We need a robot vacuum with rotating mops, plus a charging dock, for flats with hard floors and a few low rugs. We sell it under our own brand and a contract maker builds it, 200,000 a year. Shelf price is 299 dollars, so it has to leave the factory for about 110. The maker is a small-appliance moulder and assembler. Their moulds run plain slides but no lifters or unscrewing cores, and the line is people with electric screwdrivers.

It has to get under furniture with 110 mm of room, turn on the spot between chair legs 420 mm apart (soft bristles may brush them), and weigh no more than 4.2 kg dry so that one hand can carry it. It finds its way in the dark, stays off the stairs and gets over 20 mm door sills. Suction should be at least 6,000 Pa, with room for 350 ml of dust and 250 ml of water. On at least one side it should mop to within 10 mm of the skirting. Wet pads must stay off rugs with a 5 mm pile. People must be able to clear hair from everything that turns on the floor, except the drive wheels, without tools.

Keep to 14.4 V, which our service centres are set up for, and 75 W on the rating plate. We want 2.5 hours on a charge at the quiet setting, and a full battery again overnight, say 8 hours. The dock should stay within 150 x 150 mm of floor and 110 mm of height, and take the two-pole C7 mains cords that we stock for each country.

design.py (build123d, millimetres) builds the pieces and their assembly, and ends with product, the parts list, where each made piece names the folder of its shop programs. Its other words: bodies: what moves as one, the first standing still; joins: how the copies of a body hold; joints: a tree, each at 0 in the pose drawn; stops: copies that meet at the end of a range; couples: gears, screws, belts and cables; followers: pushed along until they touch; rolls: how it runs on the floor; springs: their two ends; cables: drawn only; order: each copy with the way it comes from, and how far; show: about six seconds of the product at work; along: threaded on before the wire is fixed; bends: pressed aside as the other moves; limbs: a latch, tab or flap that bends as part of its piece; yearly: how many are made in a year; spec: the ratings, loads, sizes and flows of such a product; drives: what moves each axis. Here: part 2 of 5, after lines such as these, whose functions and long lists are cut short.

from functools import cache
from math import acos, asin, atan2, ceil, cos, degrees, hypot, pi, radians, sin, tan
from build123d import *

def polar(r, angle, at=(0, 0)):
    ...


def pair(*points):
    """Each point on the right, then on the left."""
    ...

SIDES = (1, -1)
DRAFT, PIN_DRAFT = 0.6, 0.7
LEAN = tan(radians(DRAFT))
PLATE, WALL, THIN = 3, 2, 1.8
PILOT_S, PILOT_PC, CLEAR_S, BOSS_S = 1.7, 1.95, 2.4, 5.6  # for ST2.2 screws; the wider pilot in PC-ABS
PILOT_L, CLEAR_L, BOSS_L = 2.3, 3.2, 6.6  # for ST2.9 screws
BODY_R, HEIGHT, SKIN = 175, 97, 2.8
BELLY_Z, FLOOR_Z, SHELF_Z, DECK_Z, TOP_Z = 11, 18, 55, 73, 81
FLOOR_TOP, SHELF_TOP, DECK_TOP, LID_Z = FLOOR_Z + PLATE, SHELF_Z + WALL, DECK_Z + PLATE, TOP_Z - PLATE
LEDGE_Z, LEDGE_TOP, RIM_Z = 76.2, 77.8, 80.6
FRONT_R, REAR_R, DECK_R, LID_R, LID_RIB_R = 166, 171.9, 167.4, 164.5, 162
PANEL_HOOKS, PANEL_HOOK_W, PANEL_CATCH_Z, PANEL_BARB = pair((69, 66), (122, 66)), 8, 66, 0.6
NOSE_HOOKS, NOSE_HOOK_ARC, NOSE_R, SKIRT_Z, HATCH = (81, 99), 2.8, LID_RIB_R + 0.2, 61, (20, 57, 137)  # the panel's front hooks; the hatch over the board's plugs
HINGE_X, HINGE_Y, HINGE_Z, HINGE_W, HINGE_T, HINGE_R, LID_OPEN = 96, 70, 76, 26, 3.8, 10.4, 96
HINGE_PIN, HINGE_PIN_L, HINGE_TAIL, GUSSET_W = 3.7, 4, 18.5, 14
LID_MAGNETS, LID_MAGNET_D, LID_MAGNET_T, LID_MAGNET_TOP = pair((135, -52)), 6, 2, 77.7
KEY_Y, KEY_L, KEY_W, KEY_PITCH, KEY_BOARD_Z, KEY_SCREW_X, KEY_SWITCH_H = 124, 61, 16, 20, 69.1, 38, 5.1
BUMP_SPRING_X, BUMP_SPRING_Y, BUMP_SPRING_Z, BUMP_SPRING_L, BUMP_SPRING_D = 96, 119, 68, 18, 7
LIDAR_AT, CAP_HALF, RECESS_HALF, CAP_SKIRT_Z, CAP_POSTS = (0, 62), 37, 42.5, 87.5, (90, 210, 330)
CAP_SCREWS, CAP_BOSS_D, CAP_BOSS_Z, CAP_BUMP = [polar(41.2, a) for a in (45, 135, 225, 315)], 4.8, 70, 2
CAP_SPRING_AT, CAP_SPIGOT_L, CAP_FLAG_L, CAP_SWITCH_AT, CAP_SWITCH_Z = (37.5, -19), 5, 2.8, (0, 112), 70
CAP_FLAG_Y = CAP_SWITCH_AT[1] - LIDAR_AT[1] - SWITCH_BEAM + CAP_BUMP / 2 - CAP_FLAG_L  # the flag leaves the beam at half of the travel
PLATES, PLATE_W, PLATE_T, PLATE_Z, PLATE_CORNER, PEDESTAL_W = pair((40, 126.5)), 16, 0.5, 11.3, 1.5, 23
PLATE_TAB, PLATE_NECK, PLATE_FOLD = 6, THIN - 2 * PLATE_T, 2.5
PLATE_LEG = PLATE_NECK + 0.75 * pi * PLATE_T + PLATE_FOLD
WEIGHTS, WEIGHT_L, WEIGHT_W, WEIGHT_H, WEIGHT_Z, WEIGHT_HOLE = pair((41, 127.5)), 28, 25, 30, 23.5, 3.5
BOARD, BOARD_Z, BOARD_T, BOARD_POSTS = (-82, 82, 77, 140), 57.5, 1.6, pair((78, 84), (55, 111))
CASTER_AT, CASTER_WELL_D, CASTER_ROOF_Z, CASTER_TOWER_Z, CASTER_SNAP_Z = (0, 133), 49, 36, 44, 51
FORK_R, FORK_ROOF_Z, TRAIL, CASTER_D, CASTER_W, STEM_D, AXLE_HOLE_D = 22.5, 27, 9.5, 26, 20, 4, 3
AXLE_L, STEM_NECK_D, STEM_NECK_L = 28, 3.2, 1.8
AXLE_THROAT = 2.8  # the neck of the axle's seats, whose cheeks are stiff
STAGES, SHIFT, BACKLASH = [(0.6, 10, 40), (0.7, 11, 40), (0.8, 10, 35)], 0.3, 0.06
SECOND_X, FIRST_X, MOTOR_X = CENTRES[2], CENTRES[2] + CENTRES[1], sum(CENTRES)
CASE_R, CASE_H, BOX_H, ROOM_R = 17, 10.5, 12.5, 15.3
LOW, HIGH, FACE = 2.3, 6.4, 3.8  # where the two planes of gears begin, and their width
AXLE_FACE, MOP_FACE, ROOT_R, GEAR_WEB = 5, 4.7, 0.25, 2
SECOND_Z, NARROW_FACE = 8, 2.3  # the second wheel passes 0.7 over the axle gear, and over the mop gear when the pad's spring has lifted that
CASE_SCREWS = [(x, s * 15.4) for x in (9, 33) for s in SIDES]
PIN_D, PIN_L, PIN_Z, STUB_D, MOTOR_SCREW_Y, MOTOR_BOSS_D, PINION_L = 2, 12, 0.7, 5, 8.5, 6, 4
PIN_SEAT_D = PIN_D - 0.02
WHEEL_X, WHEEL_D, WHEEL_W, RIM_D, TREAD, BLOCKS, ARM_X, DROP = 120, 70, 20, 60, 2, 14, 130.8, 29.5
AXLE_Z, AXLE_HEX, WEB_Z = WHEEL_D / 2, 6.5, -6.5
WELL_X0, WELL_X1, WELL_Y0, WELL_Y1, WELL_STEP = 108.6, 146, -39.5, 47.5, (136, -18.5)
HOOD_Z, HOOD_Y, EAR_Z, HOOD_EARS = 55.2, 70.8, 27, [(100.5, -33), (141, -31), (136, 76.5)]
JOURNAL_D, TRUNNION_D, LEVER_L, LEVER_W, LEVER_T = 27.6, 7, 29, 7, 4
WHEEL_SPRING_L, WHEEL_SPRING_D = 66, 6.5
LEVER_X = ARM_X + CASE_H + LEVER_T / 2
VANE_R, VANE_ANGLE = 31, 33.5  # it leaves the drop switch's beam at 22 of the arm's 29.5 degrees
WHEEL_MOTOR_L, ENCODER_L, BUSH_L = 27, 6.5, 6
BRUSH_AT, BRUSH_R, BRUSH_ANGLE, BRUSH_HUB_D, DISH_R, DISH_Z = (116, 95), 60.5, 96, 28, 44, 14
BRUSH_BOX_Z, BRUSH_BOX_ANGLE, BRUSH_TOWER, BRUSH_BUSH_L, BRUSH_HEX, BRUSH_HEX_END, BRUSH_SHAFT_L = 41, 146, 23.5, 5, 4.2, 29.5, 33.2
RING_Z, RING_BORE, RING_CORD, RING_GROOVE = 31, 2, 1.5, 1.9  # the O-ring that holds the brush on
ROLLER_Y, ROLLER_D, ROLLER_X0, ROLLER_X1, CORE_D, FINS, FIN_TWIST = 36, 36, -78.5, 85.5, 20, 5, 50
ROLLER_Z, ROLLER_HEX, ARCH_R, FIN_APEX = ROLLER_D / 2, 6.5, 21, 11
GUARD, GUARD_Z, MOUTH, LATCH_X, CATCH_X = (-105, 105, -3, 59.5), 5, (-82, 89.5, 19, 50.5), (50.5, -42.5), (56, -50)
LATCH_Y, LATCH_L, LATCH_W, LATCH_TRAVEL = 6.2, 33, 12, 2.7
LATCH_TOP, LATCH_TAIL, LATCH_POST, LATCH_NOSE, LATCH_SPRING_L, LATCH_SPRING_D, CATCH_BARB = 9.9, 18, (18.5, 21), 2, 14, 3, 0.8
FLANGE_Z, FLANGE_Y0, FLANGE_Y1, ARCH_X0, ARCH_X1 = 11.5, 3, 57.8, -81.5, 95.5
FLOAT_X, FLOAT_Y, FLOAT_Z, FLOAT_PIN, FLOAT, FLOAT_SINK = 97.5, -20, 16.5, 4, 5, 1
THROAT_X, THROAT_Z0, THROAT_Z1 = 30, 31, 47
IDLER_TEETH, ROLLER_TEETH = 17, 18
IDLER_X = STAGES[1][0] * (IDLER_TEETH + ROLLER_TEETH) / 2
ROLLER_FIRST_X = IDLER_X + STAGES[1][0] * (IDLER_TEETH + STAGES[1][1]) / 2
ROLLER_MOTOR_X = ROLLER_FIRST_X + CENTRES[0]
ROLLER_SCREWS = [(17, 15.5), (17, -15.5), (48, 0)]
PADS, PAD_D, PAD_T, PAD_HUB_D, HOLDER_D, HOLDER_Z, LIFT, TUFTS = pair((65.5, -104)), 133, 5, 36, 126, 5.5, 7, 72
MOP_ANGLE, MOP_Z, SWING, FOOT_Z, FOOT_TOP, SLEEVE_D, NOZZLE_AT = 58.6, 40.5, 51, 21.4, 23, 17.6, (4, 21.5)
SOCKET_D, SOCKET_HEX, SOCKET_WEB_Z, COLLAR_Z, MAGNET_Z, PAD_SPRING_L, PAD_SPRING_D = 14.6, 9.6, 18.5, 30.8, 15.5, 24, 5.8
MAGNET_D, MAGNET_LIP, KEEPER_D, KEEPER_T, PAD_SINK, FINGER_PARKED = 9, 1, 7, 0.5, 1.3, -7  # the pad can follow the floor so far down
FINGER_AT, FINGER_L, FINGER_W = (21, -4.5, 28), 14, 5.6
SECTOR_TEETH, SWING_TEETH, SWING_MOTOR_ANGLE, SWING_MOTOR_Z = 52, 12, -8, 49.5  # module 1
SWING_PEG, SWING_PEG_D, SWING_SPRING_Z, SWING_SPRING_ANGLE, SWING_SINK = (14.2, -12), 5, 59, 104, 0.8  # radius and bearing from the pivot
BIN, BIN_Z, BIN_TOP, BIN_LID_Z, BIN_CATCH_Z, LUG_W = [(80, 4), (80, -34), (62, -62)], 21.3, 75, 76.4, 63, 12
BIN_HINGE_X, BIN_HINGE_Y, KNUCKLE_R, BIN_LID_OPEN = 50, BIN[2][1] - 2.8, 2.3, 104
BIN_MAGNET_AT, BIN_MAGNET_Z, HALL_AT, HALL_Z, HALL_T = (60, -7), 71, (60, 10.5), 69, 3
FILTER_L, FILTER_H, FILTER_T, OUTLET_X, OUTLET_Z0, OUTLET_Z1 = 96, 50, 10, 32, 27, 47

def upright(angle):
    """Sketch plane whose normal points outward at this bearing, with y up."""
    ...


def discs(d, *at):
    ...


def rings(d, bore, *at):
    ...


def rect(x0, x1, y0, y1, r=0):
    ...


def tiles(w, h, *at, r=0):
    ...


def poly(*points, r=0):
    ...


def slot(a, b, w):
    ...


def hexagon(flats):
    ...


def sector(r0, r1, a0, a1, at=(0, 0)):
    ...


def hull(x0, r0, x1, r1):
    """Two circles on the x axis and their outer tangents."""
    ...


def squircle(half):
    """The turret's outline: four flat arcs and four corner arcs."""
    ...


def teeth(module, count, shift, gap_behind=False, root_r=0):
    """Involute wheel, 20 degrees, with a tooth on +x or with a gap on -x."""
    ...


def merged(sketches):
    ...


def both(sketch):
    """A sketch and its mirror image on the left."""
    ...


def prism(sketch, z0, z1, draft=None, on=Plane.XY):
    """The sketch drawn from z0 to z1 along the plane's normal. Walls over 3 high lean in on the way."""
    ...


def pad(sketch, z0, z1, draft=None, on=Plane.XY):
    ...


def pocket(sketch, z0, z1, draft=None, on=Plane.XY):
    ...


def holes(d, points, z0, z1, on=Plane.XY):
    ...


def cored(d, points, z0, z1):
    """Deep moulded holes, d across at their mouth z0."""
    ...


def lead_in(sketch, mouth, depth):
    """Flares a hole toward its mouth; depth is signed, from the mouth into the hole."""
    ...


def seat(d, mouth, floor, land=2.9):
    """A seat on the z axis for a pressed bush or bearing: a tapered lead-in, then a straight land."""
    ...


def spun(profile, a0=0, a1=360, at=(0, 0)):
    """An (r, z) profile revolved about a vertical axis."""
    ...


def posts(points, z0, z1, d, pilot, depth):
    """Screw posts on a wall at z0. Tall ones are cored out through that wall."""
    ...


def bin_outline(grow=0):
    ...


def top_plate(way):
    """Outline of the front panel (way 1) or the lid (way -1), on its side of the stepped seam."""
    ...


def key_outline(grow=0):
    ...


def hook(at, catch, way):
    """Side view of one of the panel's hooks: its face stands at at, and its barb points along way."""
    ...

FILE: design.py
def make_front_panel():
    with BuildPart() as p:
        pad(top_plate(1), LID_Z, TOP_Z)
        chamfer(p.faces().sort_by(Axis.Z)[-1].edges(), 0.7)
        pocket(key_outline(0.2), LID_Z, TOP_Z)
        # Edge rib and six hooks; the underside keeps the hinge pins in their seats
        pad(both(sector(LID_RIB_R - 1.6, LID_RIB_R, 20, NOSE_HOOKS[0] - 3)) + sector(LID_RIB_R - 1.6, LID_RIB_R, NOSE_HOOKS[0] + 3, NOSE_HOOKS[1] - 3), LID_Z, DECK_TOP)
        for x, y in PANEL_HOOKS:
            pad(hook(y, PANEL_CATCH_Z, -1), x - PANEL_HOOK_W / 2, x + PANEL_HOOK_W / 2, 0, Plane.YZ)
        add([spun(hook(LID_RIB_R, SKIRT_Z, 1), a - NOSE_HOOK_ARC / 2, a + NOSE_HOOK_ARC / 2) for a in NOSE_HOOKS])
    return p.part


def make_lid():
    with BuildPart() as p:
        pad(top_plate(-1), LID_Z, TOP_Z)
        chamfer(p.faces().sort_by(Axis.Z)[-1].edges(), 0.7)
        # Thinner between its ribs; the nests that the hinges are welded into
        ribs = sector(LID_RIB_R - 1.6, LID_RIB_R, 165, 375) + rect(-150, 150, 10, 11.6) + rect(-125, 125, -69.2, -67.6) + tiles(1.6, 79, *pair((110, -29)))
        pocket((discs(2 * LID_RIB_R - 1) & rect(-200, 200, -200, 11)) - ribs, LID_Z, LID_Z + 0.8)
        pad(ribs, LID_Z, DECK_TOP)
        pad(discs(KEEPER_D + 2, *LID_MAGNETS), LID_Z + 0.8, LID_MAGNET_TOP + 0.1 + KEEPER_T)  # seats of the steel keepers that hold it shut
        pad(tiles(HINGE_W + 2.6, 12, *pair((HINGE_X, HINGE_Y - 19.3))) - tiles(HINGE_W + 0.2, 12, *pair((HINGE_X, HINGE_Y - 18.1))), LID_Z, LID_Z - 1.2)
    return p.part


def make_lid_hinge():  # a gooseneck round its pin, with a gusset under the lid and a tail that stops the open lid
    under, deck = LID_Z - HINGE_Z, DECK_Z - HINGE_Z
    tail = Rot(0, 0, LID_OPEN) * rect(-HINGE_TAIL - 2, -HINGE_R, deck - HINGE_T, deck) & rect(-20, 20, -HINGE_TAIL, 0)
    with BuildPart() as p:
        neck = sector(HINGE_R, HINGE_R + HINGE_T, 172, 298) + rect(-0.7, HINGE_T - 0.7, -HINGE_R - 1, 0) + rect(-24, -HINGE_R + 0.3, 0.4, under) + tail
        for s in SIDES:
            pad(neck, 0, s * HINGE_W / 2)
            pad(poly((-23.5, 1), (-23.5, -0.2), (-12.5, -5), (-12, 1)), 0, s * GUSSET_W / 2)
            pad(discs(HINGE_PIN), 0, s * (HINGE_W / 2 + HINGE_PIN_L))
    return p.part


def make_key_strip():
    keys = [(k * KEY_PITCH, KEY_Y) for k in (-1, 0, 1)]
    with BuildPart() as p:
        pad(key_outline(2.3), LID_Z - 1.2, LID_Z)
        pad(key_outline(), LID_Z, TOP_Z + 0.2)
        chamfer(p.faces().sort_by(Axis.Z)[-1].edges(), 0.4)
        pocket(key_outline(-1.4), LID_Z - 1.2, TOP_Z - 1.4)
        pad(discs(4, *keys), TOP_Z - 1.4, KEY_BOARD_Z + BOARD_T + KEY_SWITCH_H + 0.35)
    return p.part


def cap_posts():
    return merged(Rot(0, 0, a) * rect(30, 55, -2.4, 2.4) for a in CAP_POSTS)


def turret():
    return prism(squircle(CAP_HALF + 0.15), DECK_TOP, HEIGHT)


def make_turret_cap():
    with BuildPart() as p:
        add(turret())
        chamfer(p.faces().sort_by(Axis.Z)[-1].edges(), 0.8)
        pocket(squircle(CAP_HALF - THIN), DECK_TOP, HEIGHT - THIN)
        pocket(discs(100) - cap_posts(), DECK_TOP, CAP_SKIRT_Z)
        add(prism(squircle(CAP_HALF + 2), LEDGE_TOP, TOP_Z) + prism(squircle(RECESS_HALF - 0.4), DECK_TOP, LEDGE_TOP) - turret())
        # It floats: four bosses slide in the deck, a spring pushes it forward, and its flag leaves a light switch when it is knocked back
        posts(CAP_SCREWS, DECK_TOP, CAP_BOSS_Z, CAP_BOSS_D, PILOT_PC, 7)
        x, y = CAP_SPRING_AT
        pad(rect(x - 0.9, x + 0.9, y - 0.1, y + 3.5), DECK_TOP + 0.5, BUMP_SPRING_Z - 4)
        pad(rect(-0.9, 0.9, CAP_FLAG_Y, CAP_FLAG_Y + CAP_FLAG_L), DECK_TOP + 0.5, CAP_SWITCH_Z - 6.5)
    return p.part


# ---------------------------------------------------------------- caster and charging plates


def make_caster_fork():
    bay = lambda g: rect(-CASTER_W / 2 - g, CASTER_W / 2 + g, TRAIL - CASTER_D / 2 - g - 0.4, 30, 2)
    top = FORK_ROOF_Z + WALL
    with BuildPart() as p:
        pad(discs(2 * FORK_R), top, 8)
        fillet(p.faces().sort_by(Axis.Z)[0].edges(), 12)
        room = prism(discs(2 * (FORK_R - WALL)), top, 8 + WALL).solid()
        seat_blocks = prism(rect(-AXLE_L / 2 - 2.4, AXLE_L / 2 + 2.4, TRAIL - 5.2, TRAIL + 5.2), 7, CASTER_D / 2 + 4.6)
        add(room.fillet(10, room.faces().sort_by(Axis.Z)[0].edges()) - prism(bay(3.2), 7, top) - seat_blocks, mode=Mode.SUBTRACT)
        pocket(bay(0.8), 7, FORK_ROOF_Z)
        pad(discs(8.6), top, CASTER_ROOF_Z - 0.1)
        holes(STEM_D + 0.15, [(0, 0)], FORK_ROOF_Z, CASTER_ROOF_Z)
        lead_in(discs(STEM_D + 0.15), FORK_ROOF_Z, 0.5)
        # The axle snaps into two open seats, so that the roller can be prised out and freed of hair
        neck = AXLE_THROAT / 2
        seats = discs(AXLE_HOLE_D + 0.04, (TRAIL, CASTER_D / 2)) + poly(*[(TRAIL + s * w, z) for s, w, z in ((1, 2.6, 7), (1, neck, 11.8), (1, neck, 13), (-1, neck, 13), (-1, neck, 11.8), (-1, 2.6, 7))])
        pocket(seats, -AXLE_L / 2, AXLE_L / 2, 0, Plane.YZ)
        pocket(both(rect(AXLE_L / 2 - 1.2, AXLE_L / 2 + 0.4, TRAIL - 3.2, TRAIL + 3.2)), 7, CASTER_D / 2 + 3)
    return p.part


def make_caster_roller():
    r, w = CASTER_D / 2, CASTER_W / 2
    with BuildPart() as p:
        with BuildSketch(Plane.XZ):
            with BuildLine():
                ThreePointArc((r - 2, -w), (r, 0), (r - 2, w))
                Polyline((r - 2, w), (r - 3.8, w), (r - 4, 1), (3.7, 1), (3.5, w), (1.72, w), (1.58, 0), (1.72, -w), (3.5, -w), (3.7, -1), (r - 4, -1), (r - 3.8, -w), (r - 2, -w))
            make_face()
        revolve(axis=Axis.Z)
    return p.part


STEM_HEAD_D, STEM_HEAD_H, STEM_Z, STEM_L = 7, 1.4, FORK_ROOF_Z - 0.1, 26.5
STEM_NECK = CASTER_SNAP_Z + 0.05 - STEM_NECK_L - STEM_Z


def make_caster_stem():
    r = STEM_D / 2
    with BuildPart() as p:
        add(spun([(0, -STEM_HEAD_H), (STEM_HEAD_D / 2, -STEM_HEAD_H), (STEM_HEAD_D / 2, 0), (r, 0), (r, STEM_L - 1.2), (r - 0.6, STEM_L), (0, STEM_L)]))
        pocket(rings(STEM_D + 1, STEM_NECK_D), STEM_NECK, STEM_NECK + STEM_NECK_L)
    return p.part


def make_counterweight():  # with its twin it keeps about 2 N on the caster when the tank is full and the wet pads are lifted
    with BuildPart() as p:
        pad(tiles(WEIGHT_L, WEIGHT_W), 0, WEIGHT_H, 0)
        holes(WEIGHT_HOLE, [(0, 0)], 0, WEIGHT_H)
    return p.part


def bent_strip(start, t, r, *legs):
    """Side view of a strip that starts along +x with its underside at start: (straight, then bend in degrees) ..."""
    low, high, at, heading = [], [], start, 0
    for length, bend in legs:
        end = polar(length, heading, at)
        low.append(Edge.make_line(at, end))
        high.append(Edge.make_line(polar(t, heading + 90, at), polar(t, heading + 90, end)))
        at = end
        if bend:
            way = 1 if bend > 0 else -1
            under, over = (r + t, r) if bend > 0 else (r, r + t)
            centre = polar(under, heading + way * 90, at)
            for edges, radius in ((low, under), (high, over)):
                edges.append(Edge.make_three_point_arc(*[polar(radius, heading - way * 90 + f * bend, centre) for f in (0, 0.5, 1)]))
            heading += bend
            at = polar(under, heading - way * 90, centre)
    ends = [Edge.make_line(start, polar(t, 90, start)), Edge.make_line(at, polar(t, heading + 90, at))]
    return Sketch([Face(Wire(low + high + ends))])


def make_charging_plate(folded=True):
    legs = [(PLATE_NECK, 90), (PLATE_FOLD, 0)] if folded else [(PLATE_LEG, 0)]
    with BuildPart() as p:
        pad(tiles(PLATE_W, PLATE_W - 1, r=PLATE_CORNER), 0, PLATE_T)
        tab = bent_strip((0, 0), PLATE_T, PLATE_T, (PLATE_W / 2 - 0.1, 90), *legs)  # folded over inside the pedestal
        for a in (0, 180):
            pad(tab, -PLATE_TAB / 2, PLATE_TAB / 2, 0, upright(a))
    return p.part


# ---------------------------------------------------------------- gears and gear cases


def wheel_blank(stage, z, face=FACE, root_r=0):
    """A stage's large wheel, its web thinned from both sides."""
    module, _, count = STAGES[stage]
    pad(teeth(module, count, -SHIFT, root_r=root_r), z, z + face, 0)
    web = rings(module * count - 6.5, 14.4 if stage == 2 else 11)
    pocket(web, z, z + (face - GEAR_WEB) / 2)
    pocket(web, z + (face + GEAR_WEB) / 2, z + face)


def pin_bore(foot):
    """A gear's bore on its pin, with a lead-in at the end that goes on first."""
    holes(PIN_D + 0.12, [(0, 0)], 0, BOX_H)
    lead_in(discs(PIN_D + 0.12), foot, 0.5)


def make_first_gear():
    with BuildPart() as p:
        wheel_blank(0, LOW)
        pad(teeth(*STAGES[1][:2], SHIFT, True), LOW + FACE, CASE_H - 0.1, 0)
        pin_bore(LOW)
    return p.part


def make_second_gear():
    with BuildPart() as p:
        pad(teeth(STAGES[1][0], STAGES[1][2], -SHIFT), SECOND_Z, SECOND_Z + NARROW_FACE)
        pad(teeth(*STAGES[2][:2], SHIFT, True, ROOT_R), WALL + 0.1, SECOND_Z, 0)
        pin_bore(WALL + 0.1)
    return p.part


def d_shaft(d, grow=0):
    """Section of a motor's shaft, whose flat is 0.5 deep."""
    return discs(d + 2 * grow) & rect(-d, d, -d, d / 2 - 0.5 + grow)


SHAFT_D, ROLLER_SHAFT_D, PINION_TOP = 2, 2.3, CASE_H - LOW - 0.3


def pinion(shaft):
    """Pressed on the motor's flatted shaft; its hub ends under the cover, so it can't walk off."""
    with BuildPart() as p:
        pad(teeth(*STAGES[0][:2], SHIFT), 0, PINION_L, 0)
        pad(discs(4.7), PINION_L, PINION_TOP)
        pocket(d_shaft(shaft, -0.03), 0, PINION_TOP, 0)
        lead_in(discs(shaft - 0.06), 0, 0.5)
    return p.part


def make_motor_pinion():
    return pinion(SHAFT_D)


def make_roller_pinion():
    return pinion(ROLLER_SHAFT_D)


def cover_stub():
    """The output gear's shoulder and its journal in the cover."""
    pad(discs(6.4), LOW + 1, CASE_H - 0.2)
    pad(discs(STUB_D), CASE_H - 0.2, BOX_H - 0.2)


def output_wheel(face):
    """The last wheel of a drive wheel's or a pad's train; on the cover's side its hub is cored down to the web."""
    wheel_blank(2, LOW, face, ROOT_R)
    pocket(discs(16), LOW + (face + GEAR_WEB) / 2, LOW + face)
    cover_stub()


def case_outline():
    return slot((0, 0), (MOTOR_X, 0), 2 * CASE_R) + discs(BOSS_S, *CASE_SCREWS)


GEAR_PINS = [(SECOND_X, 0), (FIRST_X, 0)]


def pin_seats(pins):
    """The pins are pressed lightly into the case's floor, and stand upright until the cover goes on."""
    holes(PIN_SEAT_D, pins, WALL, PIN_Z)
    lead_in(discs(PIN_SEAT_D, *pins), WALL, -0.3)


def pin_caps(pins):
    """Blind seats in a cover; with those in its case they shut the gear pins in."""
    pad(discs(PIN_D + 2.6, *pins), BOX_H, PIN_Z + PIN_L + 1)
    holes(PIN_D + 0.04, pins, CASE_H, PIN_Z + PIN_L + 0.15)
    lead_in(discs(PIN_D + 0.04, *pins), CASE_H, 0.8)


def gear_case(output_d, screw_d):
    """The tray that carries the motor outside and the two gear pins inside."""
    pad(case_outline(), CASE_H, 0, 1)
    pocket(slot((0, 0), (MOTOR_X, 0), 2 * ROOM_R) - discs(4.8, *CASE_SCREWS), CASE_H, WALL)
    if screw_d == CLEAR_S:
        cored(CLEAR_S + 0.2, CASE_SCREWS, CASE_H, 0)
    else:
        cored(screw_d, CASE_SCREWS, CASE_H, 3)
    pocket(discs(output_d) + discs(MOTOR_BOSS_D + 0.1, (MOTOR_X, 0)) + discs(2.2, (MOTOR_X, MOTOR_SCREW_Y), (MOTOR_X, -MOTOR_SCREW_Y)), 0, WALL)
    pin_seats(GEAR_PINS)


def gear_cover(output_d=STUB_D + 0.2, extra=None):
    """The flat lid, located by a lip round the motor's end."""
    pad(case_outline() + extra if extra else case_outline(), CASE_H, BOX_H)
    pad(sector(ROOM_R - 1.3, ROOM_R - 0.15, -80, 80, (MOTOR_X, 0)), CASE_H, CASE_H - 1.5)
    pocket(discs(output_d) + discs(CLEAR_S, *CASE_SCREWS), CASE_H, BOX_H)
    lead_in(discs(output_d), CASE_H, 0.4)
    pin_caps(GEAR_PINS)


# ---------------------------------------------------------------- drive wheels


def make_arm_case():
    motor, sleeve = (MOTOR_X, 0), WELL_X0 - ARM_X
    with BuildPart() as p:
        gear_case(9, PILOT_S)
        pad(discs(15.8), 0, -BUSH_L, 1)
        seat(11.93, -BUSH_L, 0)  # the bush stops on the floor
        pad(discs(29.8, motor), 0, sleeve, 1)
        pad(discs(JOURNAL_D + 0.1, motor), sleeve, sleeve - 3, 1)
        pocket(discs(25.2, motor), sleeve - 3, 0)
    return p.part


def arm_cover(side):
    """With the pivot's trunnion, the lever that the spring pulls, and the vane of the drop switch."""
    motor = (MOTOR_X, 0)
    shoulder = WELL_X1 - 0.4 - ARM_X
    with BuildPart() as p:
        gear_cover(extra=sector(10, VANE_R, *sorted((side * 90, side * (90 - VANE_ANGLE))), motor))
        pad(slot((MOTOR_X, side * 9), (MOTOR_X, side * LEVER_L), LEVER_W), CASE_H, CASE_H + LEVER_T, 1)
        cored(2.7, [(MOTOR_X, side * LEVER_L)], CASE_H + LEVER_T, CASE_H)
        pad(discs(10, motor), BOX_H, shoulder, 2)
        pad(discs(TRUNNION_D + 0.05, motor), shoulder, shoulder + 2.6, 1)
        pocket(discs(3.6, motor), shoulder + 2.6, BOX_H, 1)
    return p.part


def make_right_arm_cover():
    return arm_cover(1)


def make_left_arm_cover():
    return arm_cover(-1)

def make_axle_gear():
    end = WHEEL_X - ARM_X + WEB_Z + WALL
    with BuildPart() as p:
        output_wheel(AXLE_FACE)
        pad(discs(7.96), LOW, -6.4)
        pad(hexagon(AXLE_HEX), -6.4, end)
        cored(PILOT_L, [(0, 0)], end, end + 11)
        cored(PILOT_L + 0.2, [(0, 0)], BOX_H, end + 13)
    return p.part


def make_wheel_hub():
    w, boss = WHEEL_W / 2 - 0.5, ARM_X - WHEEL_X - 6.4
    with BuildPart() as p:
        for s in SIDES:
            pad(discs(RIM_D), 0, s * w, 1)
        pocket(discs(RIM_D - 2 * WALL), w, WEB_Z + WALL, 1)
        pocket(discs(RIM_D - 2 * WALL), -w, WEB_Z, 1)
        spokes = merged(Rot(0, 0, a) * rect(5, RIM_D / 2 - 1, -0.7, 0.7) for a in range(0, 360, 60))
        pad(spokes + discs(11.6), WEB_Z + WALL, boss - 1.5)
        pad(discs(11.4), boss - 1.5, boss - 0.1, 2)
        pocket(hexagon(AXLE_HEX + 0.1), boss, WEB_Z + WALL)
        lead_in(hexagon(AXLE_HEX + 0.2), boss - 0.1, -0.6)
        holes(CLEAR_L, [(0, 0)], WEB_Z, WEB_Z + WALL)
    return p.part


def make_tyre():
    pitch = 360 / BLOCKS
    with BuildPart() as p:
        for s in SIDES:
            first = -90 + (s - 1) * pitch / 4
            middles = [first + k * pitch for k in range(BLOCKS)]
            blocks = [sector(RIM_D / 2 + 1, WHEEL_D / 2, a - 0.3 * pitch, a + 0.3 * pitch) for a in middles]
            sipes = discs(1.1, *[polar(WHEEL_D / 2 + 0.2, a + f * pitch) for a in middles for f in (-0.21, -0.07, 0.07, 0.21)])
            pad(discs(WHEEL_D - 2 * TREAD) + blocks, 0, s * (WHEEL_W / 2 - 0.5))
            pocket(sipes, 0, s * WHEEL_W / 2, -DRAFT)
        for s in SIDES:
            pocket(discs(RIM_D), 0, s * (WHEEL_W / 2 - 0.5), 1)
    return p.part


def hood_shape(t):
    """The right wheel housing's outside (t = 0) or its room (t = WALL)."""
    r = WHEEL_D / 2 + 3.6 - t
    x0 = WELL_X0 - 2.4 + t
    side = discs(2 * r, (0, AXLE_Z)) + poly((WELL_Y0 - WALL + t, FLOOR_TOP), polar(r, 169, (0, AXLE_Z)), (20, AXLE_Z), (20, FLOOR_TOP))
    fender = prism(side, 100, 150, 0, Plane.YZ) & prism(rect(x0, ARM_X + 2.8 - t, -50, 50), FLOOR_TOP, TOP_Z)
    return fender + prism(rect(x0, WELL_X1 + WALL - t, WELL_STEP[1] - 3 + t, HOOD_Y - t), FLOOR_TOP, HOOD_Z - 0.9 * t)


def hood_ears():
    (a, b, c), wall = HOOD_EARS, WELL_X0 - 1.4
    return (slot(a, (wall + 5, a[1]), 9) & rect(90, wall, -50, 0)) + (slot(b, (120, b[1]), 9) & rect(ARM_X + 1.8, 160, -50, 0)) + (slot(c, (c[0], 60), 9) & rect(120, 160, HOOD_Y - 1, 90))


def pivot_notches(out):
    """The upper halves of the arm's pivot, drawn through the two walls and so far beyond them."""
    notch = lambda half, d: discs(d, (MOTOR_X, AXLE_Z)) + poly(*[(MOTOR_X + s * w, z) for s, w, z in ((-1, half + 0.2, FLOOR_TOP), (1, half + 0.2, FLOOR_TOP), (1, half, AXLE_Z + 0.1), (-1, half, AXLE_Z + 0.1))])
    return [prism(notch(16.5, JOURNAL_D + 0.4), WELL_X0 - 2.4 - out, WELL_X0 + 1, 0, Plane.YZ), prism(notch(6.5, TRUNNION_D + 0.3), WELL_X1 - 1, WELL_X1 + WALL + out, 0, Plane.YZ)]


def make_right_wheel_housing():
    reach = (HOOD_Z - AXLE_Z) * tan(radians(DROP)) + LEVER_W / 2 / cos(radians(DROP))
    anchor = MOTOR_X - LEVER_W / 2 - WHEEL_SPRING_L
    with BuildPart() as p:
        add(hood_shape(0))
        pad(hood_ears(), EAR_Z, EAR_Z + WALL)
        add(hood_shape(WALL), mode=Mode.SUBTRACT)
        holes(CLEAR_L, HOOD_EARS, EAR_Z, EAR_Z + WALL)
        add(pivot_notches(1), mode=Mode.SUBTRACT)
        # The pad that stops the arm at the top; the lever's slot, whose rear end stops it at the bottom; the spring's anchor
        pad(tiles(9, 2.4, (ARM_X + 8.2, 2.5)), HOOD_Z - 1, AXLE_Z + CASE_R)
        pocket(rect(LEVER_X - 2.4, LEVER_X + 2.3, MOTOR_X - reach, MOTOR_X + VANE_R * sin(radians(VANE_ANGLE)) + 0.3), HOOD_Z - WALL, HOOD_Z)
        pad(rect(LEVER_X - 3.5, LEVER_X + 3.5, anchor - 2.2, anchor + 0.08) + tiles(1.8, 8, (LEVER_X - 4.3, anchor + 1.8)), HOOD_Z, AXLE_Z + LEVER_L + 4)
        pocket(poly((LEVER_X - 0.6, AXLE_Z + LEVER_L), (LEVER_X + 0.6, AXLE_Z + LEVER_L), (LEVER_X + 1, 70), (LEVER_X - 1, 70)), -anchor - 1, -anchor + 3, 0, Plane.XZ)
    return p.part


def make_left_wheel_housing():
    with BuildPart() as p:
        add(make_right_wheel_housing())
        mirror(about=Plane.YZ, mode=Mode.REPLACE)
    return p.part


# ---------------------------------------------------------------- side brush


def make_brush_case():
    with BuildPart() as p:
        gear_case(STUB_D + 0.2, CLEAR_S)
    return p.part


def make_brush_cover():
    with BuildPart() as p:
        gear_cover(STUB_D + 0.5)
        pad(discs(12.8), BOX_H, BRUSH_TOWER)
        seat(8.92, BRUSH_TOWER, BRUSH_TOWER - BRUSH_BUSH_L, 2)
        pocket(discs(8.2), BRUSH_TOWER - BRUSH_BUSH_L, BOX_H, 1)
    return p.part


def make_brush_gear():
    with BuildPart() as p:
        wheel_blank(2, LOW)
        pad(discs(STUB_D), LOW, 0.2)
        pad(discs(6.6), LOW + FACE, CASE_H - 0.1)  # the shoulder that it hangs on
        pad(discs(STUB_D + 0.2), CASE_H - 0.1, BRUSH_TOWER - BRUSH_BUSH_L - 0.3)
        pad(discs(STUB_D - 0.04), BRUSH_TOWER - BRUSH_BUSH_L - 0.3, BRUSH_TOWER + 0.5)
        pad(hexagon(BRUSH_HEX), BRUSH_TOWER + 0.5, BRUSH_HEX_END)
        pad(discs(BRUSH_HEX - 0.15), BRUSH_HEX_END, BRUSH_SHAFT_L)
        pocket(rings(5, RING_BORE), RING_Z - RING_GROOVE / 2, RING_Z + RING_GROOVE / 2)
        pocket(discs(2.8), 0, BRUSH_TOWER + 1)
    return p.part


TUFT_ROOT, TUFT_Z, TUFT_W, ARM_END = 17, 6.4, 4, 28


def make_brush_hub():
    r, top, turn = BRUSH_HUB_D / 2, BRUSH_BOX_Z - BRUSH_TOWER - 0.5, BRUSH_BOX_ANGLE - BRUSH_ANGLE
    arms = lambda r0, r1, w: merged(Rot(0, 0, a) * rect(r0, r1, -w / 2, w / 2) for a in (0, 120, 240))
    with BuildPart() as p:
        add(spun([(0, 5), (r - 7, 5), (r - 2, 6.4), (r, 8), (r - 0.1, DISH_Z), (r - 1.6, DISH_Z), (r - 1.8, 8.6), (r - 7, 7), (0, 7)]))
        pad(arms(r - 6, ARM_END, TUFT_W + 2.8) - discs(2 * r - 3.6), 5.2, 8.2)
        pad(arms(r - 8, r, TUFT_W + 2.8), 5.2, 7)
        pocket(arms(TUFT_ROOT, ARM_END + 1, TUFT_W + 0.04), TUFT_Z, 8.2)
        # Pushed on: the hexagon drives it, and the bore squeezes the shaft's O-ring
        pad(discs(8), 7, top)
        pocket(Rot(0, 0, turn) * hexagon(BRUSH_HEX + 0.2), top, BRUSH_BOX_Z - BRUSH_HEX_END)
        lead_in(Rot(0, 0, turn) * hexagon(BRUSH_HEX + 0.2), top, -0.6)
        pocket(discs(RING_BORE + 2 * 0.76 * RING_CORD), BRUSH_BOX_Z - BRUSH_HEX_END, 7)
    return p.part


def make_bristle_tuft():
    with BuildPart() as p:
        side = poly((TUFT_ROOT, TUFT_Z), (ARM_END + 0.5, TUFT_Z), (48, 1.2), (BRUSH_R, 0), (BRUSH_R, 1), (48, 2.8), (ARM_END + 1, 8.2), (TUFT_ROOT, 8.2))
        pad(side, -6, 6, 0, Plane.XZ)
        fan = poly((TUFT_ROOT, -TUFT_W / 2), (ARM_END + 6, -TUFT_W / 2), (BRUSH_R, -4.8), (BRUSH_R, 4.8), (ARM_END + 6, TUFT_W / 2), (TUFT_ROOT, TUFT_W / 2))
        strands = [poly((42, 0.55 * y), (BRUSH_R + 1, y - 0.25), (BRUSH_R + 1, y + 0.25)) for y in (-3, -1, 1, 3)]
        add(prism((fan & discs(2 * BRUSH_R - 0.2)) - strands, -1, 10, 0), mode=Mode.INTERSECT)
    return p.part


# ---------------------------------------------------------------- roller


def arch(t):
    """The roller's tunnel and the throat above it: outside (t = 0) or room (t = THIN)."""
    r, foot = ARCH_R - t, FLANGE_Z - t
    side = discs(2 * r, (ROLLER_Y, ROLLER_Z)) & rect(0, 80, ROLLER_Z + 0.4, 60)
    side += poly(*[(ROLLER_Y + s * w, z) for s, w, z in ((1, r + 0.1, foot), (1, r - 0.01, ROLLER_Z + 0.4), (-1, r - 0.01, ROLLER_Z + 0.4), (-1, r + 0.1, foot))])
    tunnel = prism(side, ARCH_X0 - 1, ARCH_X1 + 1, 0, Plane.YZ) & prism(rect(ARCH_X0 + t, ARCH_X1 - t, 0, 80), foot, 60)
    return tunnel + prism(rect(-THROAT_X - 4 + t, THROAT_X + 4 - t, ROLLER_Y - ARCH_R - 0.4 + t, ROLLER_Y - t, 3), foot, THROAT_Z1 + 4 - t)


def drive_notch():
    return poly((ROLLER_Y - 7.9, 5), (ROLLER_Y + 7.9, 5), (ROLLER_Y + 7.7, ROLLER_Z), (ROLLER_Y - 7.7, ROLLER_Z)) + discs(15.4, (ROLLER_Y, ROLLER_Z))


def throat():
    return rect(-THROAT_X, THROAT_X, THROAT_Z0, THROAT_Z1, 2)


LATCHES = [Pos(x, LATCH_Y) * Rot(0, 0, turn) for x, turn in zip(LATCH_X, (0, 180))]  # their x points outward
CASE_BOSSES = [(ROLLER_Y + y, ROLLER_Z + x) for x, y in ROLLER_SCREWS[:2]]


def make_roller_housing():
    top = FLANGE_Z + WALL
    with BuildPart() as p:
        pad(rect(ARCH_X0, ARCH_X1 + 1, FLANGE_Y0, FLANGE_Y1) + rect(-FLOAT_X - 3, FLOAT_X + 3, FLANGE_Y0, 16), FLANGE_Z, top)
        add(arch(0))
        pad(tiles(8, 5.4, *[(ARCH_X0 + 4, y) for y, z in CASE_BOSSES]), top + 8, CASE_BOSSES[0][1] + 2.8)
        add(arch(THIN), mode=Mode.SUBTRACT)
        holes(PILOT_S, CASE_BOSSES, ARCH_X0, ARCH_X0 + 7, Plane.YZ)
        pocket(drive_notch(), ARCH_X0 - 1, ARCH_X0 + 3, 0, Plane.YZ)
        pocket(throat(), -13, -18, 0, Plane.XZ)
        notches = merged(place * rect(LATCH_POST[0] - LATCH_TRAVEL - 0.3, LATCH_POST[1] + 0.2, -LATCH_Y, LATCH_Y) for place in LATCHES)
        pocket(notches & rect(ARCH_X0, ARCH_X1, 0, LATCH_Y + 2.55), FLANGE_Z, top)  # for the guard's latches
        # Arms and pins on which it floats
        arm = slot((FLOAT_Y, FLOAT_Z), (FLANGE_Y0 + 3, FLOAT_Z), 6) + rect(FLANGE_Y0, 12, top - 1, FLOAT_Z)
        for s in SIDES:
            pad(arm, s * FLOAT_X, s * (FLOAT_X + 3), 0, Plane.YZ)
            pad(discs(FLOAT_PIN, (FLOAT_Y, FLOAT_Z)), s * (FLOAT_X + 3), s * (FLOAT_X + 6.5), 0, Plane.YZ)
    return p.part


def roller_box_outline(t=0):
    return hull(0, 10 - t, ROLLER_FIRST_X, 15 - t) + hull(ROLLER_FIRST_X, 15 - t, ROLLER_MOTOR_X, 14 - t)


ROLLER_SCREW_Y, ROLLER_SEAT_Z = 8, WALL + 0.3
IDLER_BEARING, IDLER_Z, IDLER_PIN_L = (3, 7, 3), HIGH + 0.8, 8  # a 683: bore, outside, width
ROLLER_MOTOR_SCREWS = [(ROLLER_MOTOR_X, s * ROLLER_SCREW_Y) for s in SIDES]


def make_roller_case():
    motor = (ROLLER_MOTOR_X, 0)
    with BuildPart() as p:
        pad(roller_box_outline() + discs(BOSS_S, *ROLLER_SCREWS[:2]), CASE_H, 0, 1)
        pocket(roller_box_outline(1.7) - discs(5, *ROLLER_SCREWS), CASE_H, WALL)
        pad(discs(15), WALL, BUSH_L, 1)
        pad(discs(15), 0, -WALL, 1)
        seat(11.93, BUSH_L, 0)  # the bush stops on a shoulder
        holes(9, [(0, 0)], -WALL, 0)
        cored(CLEAR_S + 0.2, ROLLER_SCREWS[:2], CASE_H, 0)
        cored(PILOT_S, ROLLER_SCREWS[2:], CASE_H, 3)
        pad(discs(5.4, *ROLLER_MOTOR_SCREWS), WALL, ROLLER_SEAT_Z)
        pocket(discs(10.1, motor) + discs(2.8, *ROLLER_MOTOR_SCREWS), 0, ROLLER_SEAT_Z)
        pin_seats([(ROLLER_FIRST_X, 0)])
    return p.part


def make_roller_cover():  # its boss holds the idler's steel pin
    idler, (bore, _, width) = (IDLER_X, 0), IDLER_BEARING
    with BuildPart() as p:
        pad(roller_box_outline() + discs(BOSS_S, *ROLLER_SCREWS[:2]), CASE_H, BOX_H)
        pad(discs(6.6, idler), BOX_H, IDLER_Z + IDLER_PIN_L + 1, 1)
        pad(discs(4.3, idler), CASE_H, IDLER_Z + width)
        holes(bore - 0.1, [idler], IDLER_Z, IDLER_Z + IDLER_PIN_L)
        pocket(discs(STUB_D + 0.2) + discs(CLEAR_S, *ROLLER_SCREWS), CASE_H, BOX_H)
        lead_in(discs(STUB_D + 0.2), CASE_H, 0.4)
        pin_caps([(ROLLER_FIRST_X, 0)])
    return p.part


def make_roller_idler():  # runs on a ball bearing, which is pressed in against a lip
    with BuildPart() as p:
        pad(teeth(STAGES[1][0], IDLER_TEETH, -SHIFT), HIGH, HIGH + FACE, 0)
        holes(IDLER_BEARING[1] - 0.08, [(0, 0)], IDLER_Z, BOX_H)
        lead_in(discs(IDLER_BEARING[1] - 0.08), HIGH + FACE, -0.3)
        holes(IDLER_BEARING[1] - 1.2, [(0, 0)], 0, IDLER_Z)
    return p.part


def make_roller_gear():
    with BuildPart() as p:
        pad(teeth(STAGES[1][0], ROLLER_TEETH, SHIFT), HIGH - 0.2, HIGH + FACE, 0)
        pad(discs(STUB_D), HIGH + FACE, BOX_H - 0.2)
        pad(discs(7.96), HIGH, -2.6)
        pad(hexagon(ROLLER_HEX), -2.6, ARCH_X0 - ROLLER_X0 - 4.2)
        pocket(discs(3), ARCH_X0 - ROLLER_X0 - 4.2, CASE_H - 1)
    return p.part


ROLLER_HALF = (ROLLER_X1 - ROLLER_X0) / 2


def make_roller_core():  # a tube with a hexagon socket at the driven end and a bearing seat at the other
    with BuildPart() as p:
        for s in SIDES:
            pad(discs(CORE_D + 1.6), 0, s * ROLLER_HALF)
        pocket(discs(15.2), ROLLER_HALF, -ROLLER_HALF + 8)
        seat(16.08, ROLLER_HALF, ROLLER_HALF - 5)
        pocket(hexagon(ROLLER_HEX + 0.25), -ROLLER_HALF, -ROLLER_HALF + 6)
        lead_in(hexagon(ROLLER_HEX + 0.25), -ROLLER_HALF, 0.6)
        pocket(rings(16.6, 11), -ROLLER_HALF, -ROLLER_HALF + 6)
    return p.part


def make_roller_fins():
    r = ROLLER_D / 2
    section = discs(CORE_D + 4) + [Rot(0, 0, k * 360 / FINS) * poly((10, -1.1), (r - 0.05, -0.6), (r - 0.05, 0.6), (10, 1.1)) for k in range(FINS)]
    with BuildPart() as p:
        pad(section, 0, FIN_APEX / 2, 0)
        add(Solid.extrude_linear_with_rotation(section.faces()[0], (0, 0, 0), (0, 0, ROLLER_HALF - FIN_APEX / 2), FIN_TWIST).moved(Pos(0, 0, FIN_APEX / 2)))
        pocket(discs(CORE_D + 1.6), 0, ROLLER_HALF)
        mirror(about=Plane.XY)
    return p.part


def make_roller_end_cap():  # closes the tunnel and carries the bearing
    with BuildPart() as p:
        pad(discs(2 * (ARCH_R - THIN) - 0.3) & rect(-ROLLER_Z + GUARD_Z + THIN + 0.1, 30, -30, 30), 0, 2.5)
        pad(discs(10), 0, -0.5)
        pad(discs(8.04), -0.5, -5.5, 0)
        pocket(discs(4.6), 2.5, -4)
    return p.part


def guard_shape(t):
    x0, x1, y0, y1 = GUARD
    with BuildPart() as p:
        with BuildSketch(Plane.XY.offset(GUARD_Z + t)):
            add(rect(x0 + 6 + t / 2, x1 - 6 - t / 2, y0 + 3 + t / 2, y1 - 3 - t / 2, 8))
        with BuildSketch(Plane.XY.offset(FLANGE_Z - 2 + t / 4)):
            add(rect(x0 + t, x1 - t, y0 + t, y1 - t, 12 - t))
        loft(ruled=True)
        pad(rect(x0 + t, x1 - t, y0 + t, y1 - t, 12 - t), FLANGE_Z - 2 + t / 4, FLANGE_Z + t, 0)
    return p.part


def hook_windows():
    return prism(tiles(11, 1.8, *[(x, FLANGE_Y1 - 0.8) for x in CATCH_X]), FLANGE_Z + WALL + 0.05, GUARD_Z - 2, -1)


KEEPER_Z = LATCH_TOP + 0.2
KEEPER_PEGS = [(sum(LATCH_X) / 2 + s * 7, LATCH_Y) for s in SIDES]


def make_roller_guard():
    x0, x1, y0, y1 = MOUTH
    inner, catch, seat_x = GUARD_Z + THIN, FLANGE_Z + WALL, -LATCH_TAIL - LATCH_SPRING_L
    front = FLANGE_Y1 + 0.1
    tab = poly((front, FLANGE_Z - 1), (front + 1.5, FLANGE_Z - 1), (front + 1.25, catch + 1.8), (front, catch + 1.8), (front - CATCH_BARB, catch + 0.5), (front - CATCH_BARB, catch + 0.05), (front, catch + 0.05))
    with BuildPart() as p:
        add(guard_shape(0))
        add(guard_shape(THIN), mode=Mode.SUBTRACT)
        pad(rect(x0, x1, y0 - 1.6, y0), inner, inner + 2.5)
        pad(tiles(1.6, 16, (ROLLER_X1 + 3.2 + 0.8 + 1.6, ROLLER_Y)), inner, FLANGE_Z)  # keeps the end cap in
        pad(tiles(8, 1.6, *pair((84, FLANGE_Y0 - 0.85))), inner, catch)  # two lugs behind the housing's flange keep the front tabs hooked
        # Two tabs hook over the housing in front of the mouth; behind it lie the windows of two sliding latches and four rubbing pads
        for x in CATCH_X:
            pad(tab, x - 5, x + 5, 0, Plane.YZ)
        add(hook_windows(), mode=Mode.SUBTRACT)
        pad(tiles(8, 5.5, *[(x, 12.8) for x in (77, 23, -15, -69)], r=0.6), GUARD_Z, GUARD_Z - 0.8)
        pocket(merged(place * tiles(LATCH_L, LATCH_W, r=1.5) for place in LATCHES), GUARD_Z - 1, KEEPER_Z, 0)
        pocket(merged(place * poly((-20, -2), (-20, 2), (-23.5, 0)) for place in LATCHES), GUARD_Z, GUARD_Z + 0.3)
        pocket(tiles(1, y0 - 3, (x0 - 0.5, y0 / 2), (x1 + 0.5, y0 / 2)), GUARD_Z, GUARD_Z + 0.3)
        # Channels of the latches' springs, and the rail and pegs of their keeper
        pad(merged(place * (rect(seat_x - 1.4, seat_x + 10, -3.1, 3.1) - rect(seat_x, 0, -1.7, 1.7)) for place in LATCHES), inner, KEEPER_Z)
        pad(rect(LATCH_X[1] - 15, LATCH_X[0] + 15, LATCH_Y + LATCH_W / 2 + 0.4, LATCH_Y + LATCH_W / 2 + 1.8), inner, KEEPER_Z)
        pad(discs(2.4, *KEEPER_PEGS), inner, FLANGE_Z - 0.2)
        slits = tiles(1.1, 7, *[((x0 + x1) / 2 + 26.8 * k, y1 + 2.5) for k in range(-2, 3)])
        pocket(rect(x0, ROLLER_X1 + 0.4, y0, y1) + slits, 0, FLANGE_Z, 0)
    return p.part


def latch_nose():
    """Side view of the nose that lies over the housing's flange; its ramp lets the guard be pressed shut."""
    (x0, x1), catch = LATCH_POST, FLANGE_Z + WALL + 0.1
    return poly((x0, LATCH_TOP - 1), (x1, LATCH_TOP - 1), (x1, catch), (x1 + LATCH_NOSE, catch), (x1 + LATCH_NOSE - 0.1, catch + 0.4), (x1, catch + 2), (x0 + 0.2, catch + 2))


def make_guard_latch():  # a fingertip in each dent pinches the two toward each other
    wings = GUARD_Z + THIN + 0.1
    with BuildPart() as p:
        pad(rect(LATCH_TRAVEL - LATCH_L / 2, LATCH_L / 2, 0.2 - LATCH_W / 2, LATCH_W / 2 - 0.2, 1.5), wings, GUARD_Z + 0.2)
        pad(rect(-LATCH_TAIL, LATCH_POST[1], -4.8, 4.8), wings, LATCH_TOP)
        pad(latch_nose(), -2.4, 2.4, 0, Plane.XZ)
        pocket(tiles(12, 7, (1.5, 0), r=1.2), GUARD_Z, LATCH_TOP - 1.3, 3)
        pocket(tiles(6.5, 6.8, (-9.2, 0), (12.2, 0), r=0.6), LATCH_TOP, wings, 1)
    return p.part


def make_latch_keeper():  # welded over both latches and their springs
    reach = LATCH_POST[0] - LATCH_TRAVEL - 0.3
    with BuildPart() as p:
        pad(rect(LATCH_X[1] - reach, LATCH_X[0] + reach, LATCH_Y - 5, LATCH_Y + LATCH_W / 2 + 2, 1) - discs(2.5, *KEEPER_PEGS), KEEPER_Z, FLANGE_Z - 0.1)
    return p.part


BLADE_L, BLADE_H, BLADE_T = 166, 7.5, 1


def make_guard_blade():
    with BuildPart() as p:
        pad(tiles(BLADE_L, BLADE_H, r=0.8), 0, BLADE_T)
    return p.part


BOOT_L, BOOT_T, BOOT_FLARE = ROLLER_Y - ARCH_R - BIN[0][1] + 0.9, 1.3, 23


def make_boot():  # a flared lip from the throat, pressed on the bin round its mouth
    w, h = 2 * THROAT_X, THROAT_Z1 - THROAT_Z0
    with BuildPart() as p:
        pad(tiles(w + 2 * BOOT_T, h + 2 * BOOT_T, r=2 + BOOT_T), 0, BOOT_L, -BOOT_FLARE)
        pocket(tiles(w, h, r=2), 0, BOOT_L, -BOOT_FLARE)
    return p.part


# ---------------------------------------------------------------- mops


def make_mop_case():
    with BuildPart() as p:
        gear_case(13.2, CLEAR_S)
        pad(tiles(1.5, 16, (FINGER_AT[0], 5)), 0, FINGER_AT[2] + 5.05 - MOP_Z)  # holds the lift motor down
    return p.part


def make_mop_cover():
    with BuildPart() as p:
        gear_cover()
    return p.part


def make_swing_cover():  # with the toothed sector and the upper pivot
    pivot, mesh = (MOTOR_X, 0), SWING_MOTOR_ANGLE - MOP_ANGLE
    pitch = 360 / SECTOR_TEETH
    wheel = Pos(*pivot) * Rot(0, 0, mesh) * teeth(1, SECTOR_TEETH, -SHIFT)
    span = lambda r0: wheel & sector(r0, 40, mesh - 8.5 * pitch, mesh + 1.5 * pitch, pivot)
    with BuildPart() as p:
        gear_cover(extra=span(10))
        pad(span(22), BOX_H, BOX_H + 1.2)
        # The screws are sunk; a smooth pad, greased like the pivots, bears on the shelf when the mop's spring lifts the arm; the peg of the spring that swings it out
        holes(4.5, CASE_SCREWS, BOX_H, BOX_H - SWING_SINK)
        pad(rings(14, 11), BOX_H, SHELF_Z - MOP_Z - 0.2)
        peg, spring = polar(SWING_PEG[0], SWING_PEG[1] - MOP_ANGLE, pivot), SWING_SPRING_Z - MOP_Z
        pad(discs(SWING_PEG_D + 0.12, peg), BOX_H, spring + 3.5)
        cored(2.4, [peg], spring + 3.5, BOX_H)
        pad(rings(6, 3, pivot), BOX_H, BOX_H + 6)
    return p.part


SWING_FACE_Z, DOG_R, DOG_TOP, DOG_ANGLE = 5.3, 5, 8.8, 50


def make_swing_pinion():  # free on the motor's shaft; the arm's spring holds its lug against the dog
    with BuildPart() as p:
        pad(teeth(1, SWING_TEETH, SHIFT, True), N20_BOSS_H + 0.1, SWING_FACE_Z, 0)
        pad(sector(3.2, DOG_R, 0, DOG_ANGLE), SWING_FACE_Z, DOG_TOP - 0.5, 0)
        holes(N20_SHAFT + 0.12, [(0, 0)], 0, SWING_FACE_Z)
        lead_in(discs(N20_SHAFT + 0.12), N20_BOSS_H + 0.1, 0.3)
    return p.part


def make_swing_dog():  # draws the arm in; a knock turns the pinion away from it, by more than the whole swing
    with BuildPart() as p:
        pad(discs(5.8) + sector(2, DOG_R, -DOG_ANGLE, 0), SWING_FACE_Z + 0.2, DOG_TOP - 0.3, 0)
        pad(discs(5.8), DOG_TOP - 0.3, 9.9)  # its hub ends under the top frame's keeper
        pocket(d_shaft(N20_SHAFT, -0.04), 0, N20_SHAFT_L, 0)
        lead_in(discs(N20_SHAFT - 0.08), SWING_FACE_Z + 0.2, 0.5)
    return p.part


def make_mop_gear():
    with BuildPart() as p:
        output_wheel(MOP_FACE)
        pad(discs(13), LOW, 0)
        pad(hexagon(SOCKET_HEX), 0, SOCKET_WEB_Z + LIFT + 0.5 - MOP_Z)
        pocket(discs(PAD_SPRING_D + 0.9), SOCKET_WEB_Z + LIFT - MOP_Z, SOCKET_WEB_Z + PAD_SPRING_L - MOP_Z)
        cored(PILOT_L, [(0, 0)], BOX_H, 5)
    return p.part


def make_mop_foot():  # guides the socket, and carries the lift motor and the water nozzle
    x, y, z = FINGER_AT
    with BuildPart() as p:
        pad(case_outline() + rect(x - 8, x + 8, 0, 22, 2) + slot((NOZZLE_AT[0], 10), NOZZLE_AT, 7), FOOT_Z, FOOT_TOP, 2)
        pad(discs(SLEEVE_D), FOOT_TOP, COLLAR_Z - PAD_SINK)
        pad(discs(SLEEVE_D) + discs(3.8, NOZZLE_AT), FOOT_Z, FLOOR_Z - 0.6)
        pad(rings(8, 5, (MOTOR_X, 0)), FOOT_Z, FLOOR_Z)
        pad(discs(3.4, NOZZLE_AT), FOOT_TOP, FOOT_TOP + 6)
        pad(discs(BOSS_S - 0.2, *CASE_SCREWS), FOOT_TOP, MOP_Z)
        pad(tiles(1.5, 22, (x - 6.8, 7), (x + 6.8, 7)), FOOT_TOP, z + 1.5)
        pad(tiles(8, 1.4, (x, y - 0.75), (x, y + 24.75)), FOOT_TOP, z - 2.6, 2)
        pad(tiles(6, 1.4, (x, y - 11)), FOOT_TOP, z + 1)  # keeps the finger on its shaft
        pocket(discs(SOCKET_D + 0.5), COLLAR_Z, FLOOR_Z - 1, 1)
        cored(PILOT_S, CASE_SCREWS, FOOT_Z, FOOT_Z + 5.5)
        cored(PILOT_S, CASE_SCREWS, MOP_Z, MOP_Z - 8)
        cored(1.6, [NOZZLE_AT], FOOT_TOP + 6, FLOOR_Z - 1)
    return p.part


def make_pad_socket():
    bottom, top = HOLDER_Z + 2.5, COLLAR_Z + THIN
    with BuildPart() as p:
        pad(discs(28), COLLAR_Z, top)
        pad(discs(SOCKET_D), COLLAR_Z, bottom)
        pocket(hexagon(SOCKET_HEX + 0.4), top, SOCKET_WEB_Z)
        pocket(hexagon(SOCKET_HEX + 0.25), bottom, MAGNET_Z - MAGNET_LIP)
        lead_in(hexagon(SOCKET_HEX + 0.4), top, -0.8)
        lead_in(hexagon(SOCKET_HEX + 0.25), bottom, 0.8)
        holes(MAGNET_D - 0.14, [(0, 0)], MAGNET_Z, SOCKET_WEB_Z)  # the magnet is pressed down to a lip, and the spring holds it there
        holes(KEEPER_D + 0.4, [(0, 0)], bottom, MAGNET_Z)
    return p.part


def make_lift_finger():
    with BuildPart() as p:
        pad(slot((0, 0), (FINGER_L, 0), FINGER_W), 4.7, 7.5)
        pad(discs(FINGER_W), 4.7, 1.8)
        pad(discs(FINGER_W), 7.5, N20_SHAFT_L)
        pocket(d_shaft(N20_SHAFT, -0.04), 0, N20_SHAFT_L, 0)
        lead_in(discs(N20_SHAFT - 0.08), 1.8, 0.5)
    return p.part


def make_pad_holder():
    r, hub, z, gutter = HOLDER_D / 2, PAD_HUB_D / 2, HOLDER_Z, hypot(*NOZZLE_AT)
    with BuildPart() as p:
        add(spun([(0, 1.5), (hub - 0.1, 1.5), (hub, z), (r, z), (r, z + 1.8), (r - 3, z + 3), (r - 5, z + 3), (r - 6, z + 1.6), (gutter + 4.4, z + 1.6), (gutter + 4.2, z + 3),
                  (gutter + 3, z + 3), (gutter + 2.8, z + 1.6), (hub + 0.4, z + 1.6), (hub + 0.2, z + 3), (hub - 1.7, z + 3), (hub - 1.9, 3.4), (0, 3.4)]))
        # The drive hexagon, and the gutter's drains that wet the pad
        pad(hexagon(SOCKET_HEX + 0.15), 3.4, MAGNET_Z - MAGNET_LIP - 0.1)
        pad(discs(KEEPER_D), MAGNET_Z - MAGNET_LIP - 0.1, MAGNET_Z - KEEPER_T)
        pocket(discs(5), MAGNET_Z, 3.4)
        holes(3, [polar(gutter, a) for a in range(0, 360, 45)], z, z + 3)
    return p.part


TAPE_D, TAPE_BORE, PAD_HOLE_D = HOLDER_D - 6, 56, PAD_HUB_D - 1.2


def make_hook_tape():  # self-adhesive; the pad's loop backing clings to it
    with BuildPart() as p:
        pad(rings(TAPE_D, TAPE_BORE), 0, HOLDER_Z - PAD_T)
    return p.part


def pad_outline():
    """The fringe of the pile."""
    pitch = 360 / TUFTS
    return [polar(PAD_D / 2 - dip, (k + f) * pitch) for k in range(TUFTS) for f, dip in ((-0.25, 0), (0.25, 0), (0.4, 2), (0.6, 2))]


def make_mop_pad():
    with BuildPart() as p:
        pad(poly(*pad_outline()) - discs(PAD_HOLE_D), 0, PAD_T, 0)
    return p.part


# ---------------------------------------------------------------- bin, duct and tank

FILTER_SEAL_T, FILTER_SEAL_W, LID_SEAL_T, LID_SEAL_W, SQUEEZE = 3, 6, 2, 3.2, 0.3
FILTER_Z, FILTER_LEAN = BIN_Z + THIN + FILTER_H / 2, FILTER_H / 2 * LEAN  # it leans with the wall that it seals on
FILTER_Y = BIN[2][1] + THIN + (BIN_TOP - FILTER_Z) * LEAN + FILTER_SEAL_T * (1 - SQUEEZE)


def bin_outlet():
    return rect(-OUTLET_X, OUTLET_X, OUTLET_Z0, OUTLET_Z1, 2)


def make_bin():
    inner, guide_y = BIN_Z + THIN, FILTER_Y + FILTER_T + FILTER_LEAN + 0.05
    with BuildPart() as p:
        pad(bin_outline(), BIN_TOP, BIN_Z)
        chamfer(p.faces().sort_by(Axis.Z)[0].edges(), 1.2)  # leads it past the boot and the gasket
        pad(tiles(LUG_W, 2, (0, BIN[0][1])), BIN_TOP, BIN_CATCH_Z)
        knuckle = discs(2 * KNUCKLE_R, (BIN_HINGE_Y, BIN_TOP)) + rect(BIN_HINGE_Y, BIN[2][1] + 1, BIN_TOP - KNUCKLE_R, BIN_TOP)
        for s in SIDES:
            pad(knuckle - discs(PIN_SEAT_D, (BIN_HINGE_Y, BIN_TOP)), s * (BIN_HINGE_X - 6), s * BIN_HINGE_X, 0, Plane.YZ)
        pocket(bin_outline(-THIN), BIN_TOP, inner)
        pad(both(rect(FILTER_L / 2 + 0.15, FILTER_L / 2 + 2.05, BIN[2][1] + 1, guide_y + 1.9) + rect(FILTER_L / 2 - 4, FILTER_L / 2 + 1, guide_y, guide_y + 1.9)), inner, 58)
        pocket(throat(), 0, -6, 0, Plane.XZ)
        pocket(bin_outlet(), -FILTER_Y, 64, 0, Plane.XZ)
    return p.part


LATCH_LEG, LATCH_FLARE = 4, 4.2  # of the bin's latch


def bin_lid_window():
    return prism(tiles(LUG_W + 0.3, 4, (0, BIN[0][1] + 2.1)), BIN_CATCH_Z - 0.05, BIN_LID_Z + 4, -DRAFT)


def bin_latch_side():
    """A stirrup that catches under the bin's lug, and flares into a tab for the fingertip."""
    z, catch = BIN_LID_Z, BIN_CATCH_Z
    return [(BIN[0][1] + out, high) for out, high in ((0.15, z), (1.65, z), (1.8, catch - 2), (LATCH_FLARE, catch - 4.8), (LATCH_FLARE - 1.1, catch - 5.7), (0.3, catch - 2.4))]

def make_bin_lid():
    z, filter_top, rear = BIN_LID_Z, BIN_Z + THIN + FILTER_H, BIN_HINGE_Y - KNUCKLE_R
    ear = discs(2 * KNUCKLE_R, (BIN_HINGE_Y, BIN_TOP)) + rect(rear, BIN_HINGE_Y, BIN_TOP - KNUCKLE_R, z) + rect(rear, BIN_HINGE_Y + KNUCKLE_R, BIN_TOP, z) + rect(rear, BIN[2][1] + 1, z, z + THIN)
    with BuildPart() as p:
        pad(bin_outline() + tiles(LUG_W + 2 * LATCH_LEG, 3.3, (0, BIN[0][1])), z, z + THIN)
        pad((bin_outline(-LID_SEAL_W - 0.1) - bin_outline(-LID_SEAL_W - 1.4)) - rect(-55, 55, -70, -50), z, z - 3)
        # Two finger wells leave a bar to lift it by
        pad(tiles(47.6, 17.6, (0, -14), (0, -35), r=5.8), z, z - 10)
        pocket(tiles(44, 14, (0, -14), (0, -35), r=4), z + THIN, z - 10 + THIN)
        # Ribs that hold the filter down and against its seal
        pad(tiles(FILTER_L - 30, 1.4, (0, FILTER_Y + FILTER_T / 2)), z, filter_top + 0.1)
        pad(tiles(12, 1.4, *pair((36, FILTER_Y + FILTER_T - FILTER_LEAN + 0.8))), z, filter_top - 2.5)
        # Two hinge ears behind, whose heels stop it; one latch in front; the seat of the magnet by which the robot knows that the bin is in and shut
        for s in SIDES:
            pad(ear - discs(PIN_D + 0.2, (BIN_HINGE_Y, BIN_TOP)), s * (BIN_HINGE_X + 0.2), s * (BIN_HINGE_X + 5.5), 0, Plane.YZ)
        pad(poly(*bin_latch_side()), -LUG_W / 2 - LATCH_LEG, LUG_W / 2 + LATCH_LEG, 0, Plane.YZ)
        add(bin_lid_window(), mode=Mode.SUBTRACT)
        pad(discs(MAGNET_D + 3, BIN_MAGNET_AT), z, BIN_MAGNET_Z)
        holes(MAGNET_D + 0.1, [BIN_MAGNET_AT], BIN_MAGNET_Z, BIN_MAGNET_Z + 3)
        holes(MAGNET_D - 0.8, [BIN_MAGNET_AT], BIN_MAGNET_Z, z)
    return p.part


FLAP_L, FLAP_H, FLAP_T, FLAP_Z, FLAP_ROOT, FLAP_OPEN = 2 * THROAT_X + 6, 26, 1, THROAT_Z0 - 3, 20.5, 60


def make_bin_flap():  # glued above the mouth, inside; the suction lifts it, and it falls shut when the fan stops
    with BuildPart() as p:
        pad(rect(-FLAP_L / 2, FLAP_L / 2, 0, FLAP_H, 2), 0, FLAP_T)
    return p.part


def make_bin_lid_seal():
    with BuildPart() as p:
        pad(bin_outline() - bin_outline(-LID_SEAL_W), 0, LID_SEAL_T)
    return p.part
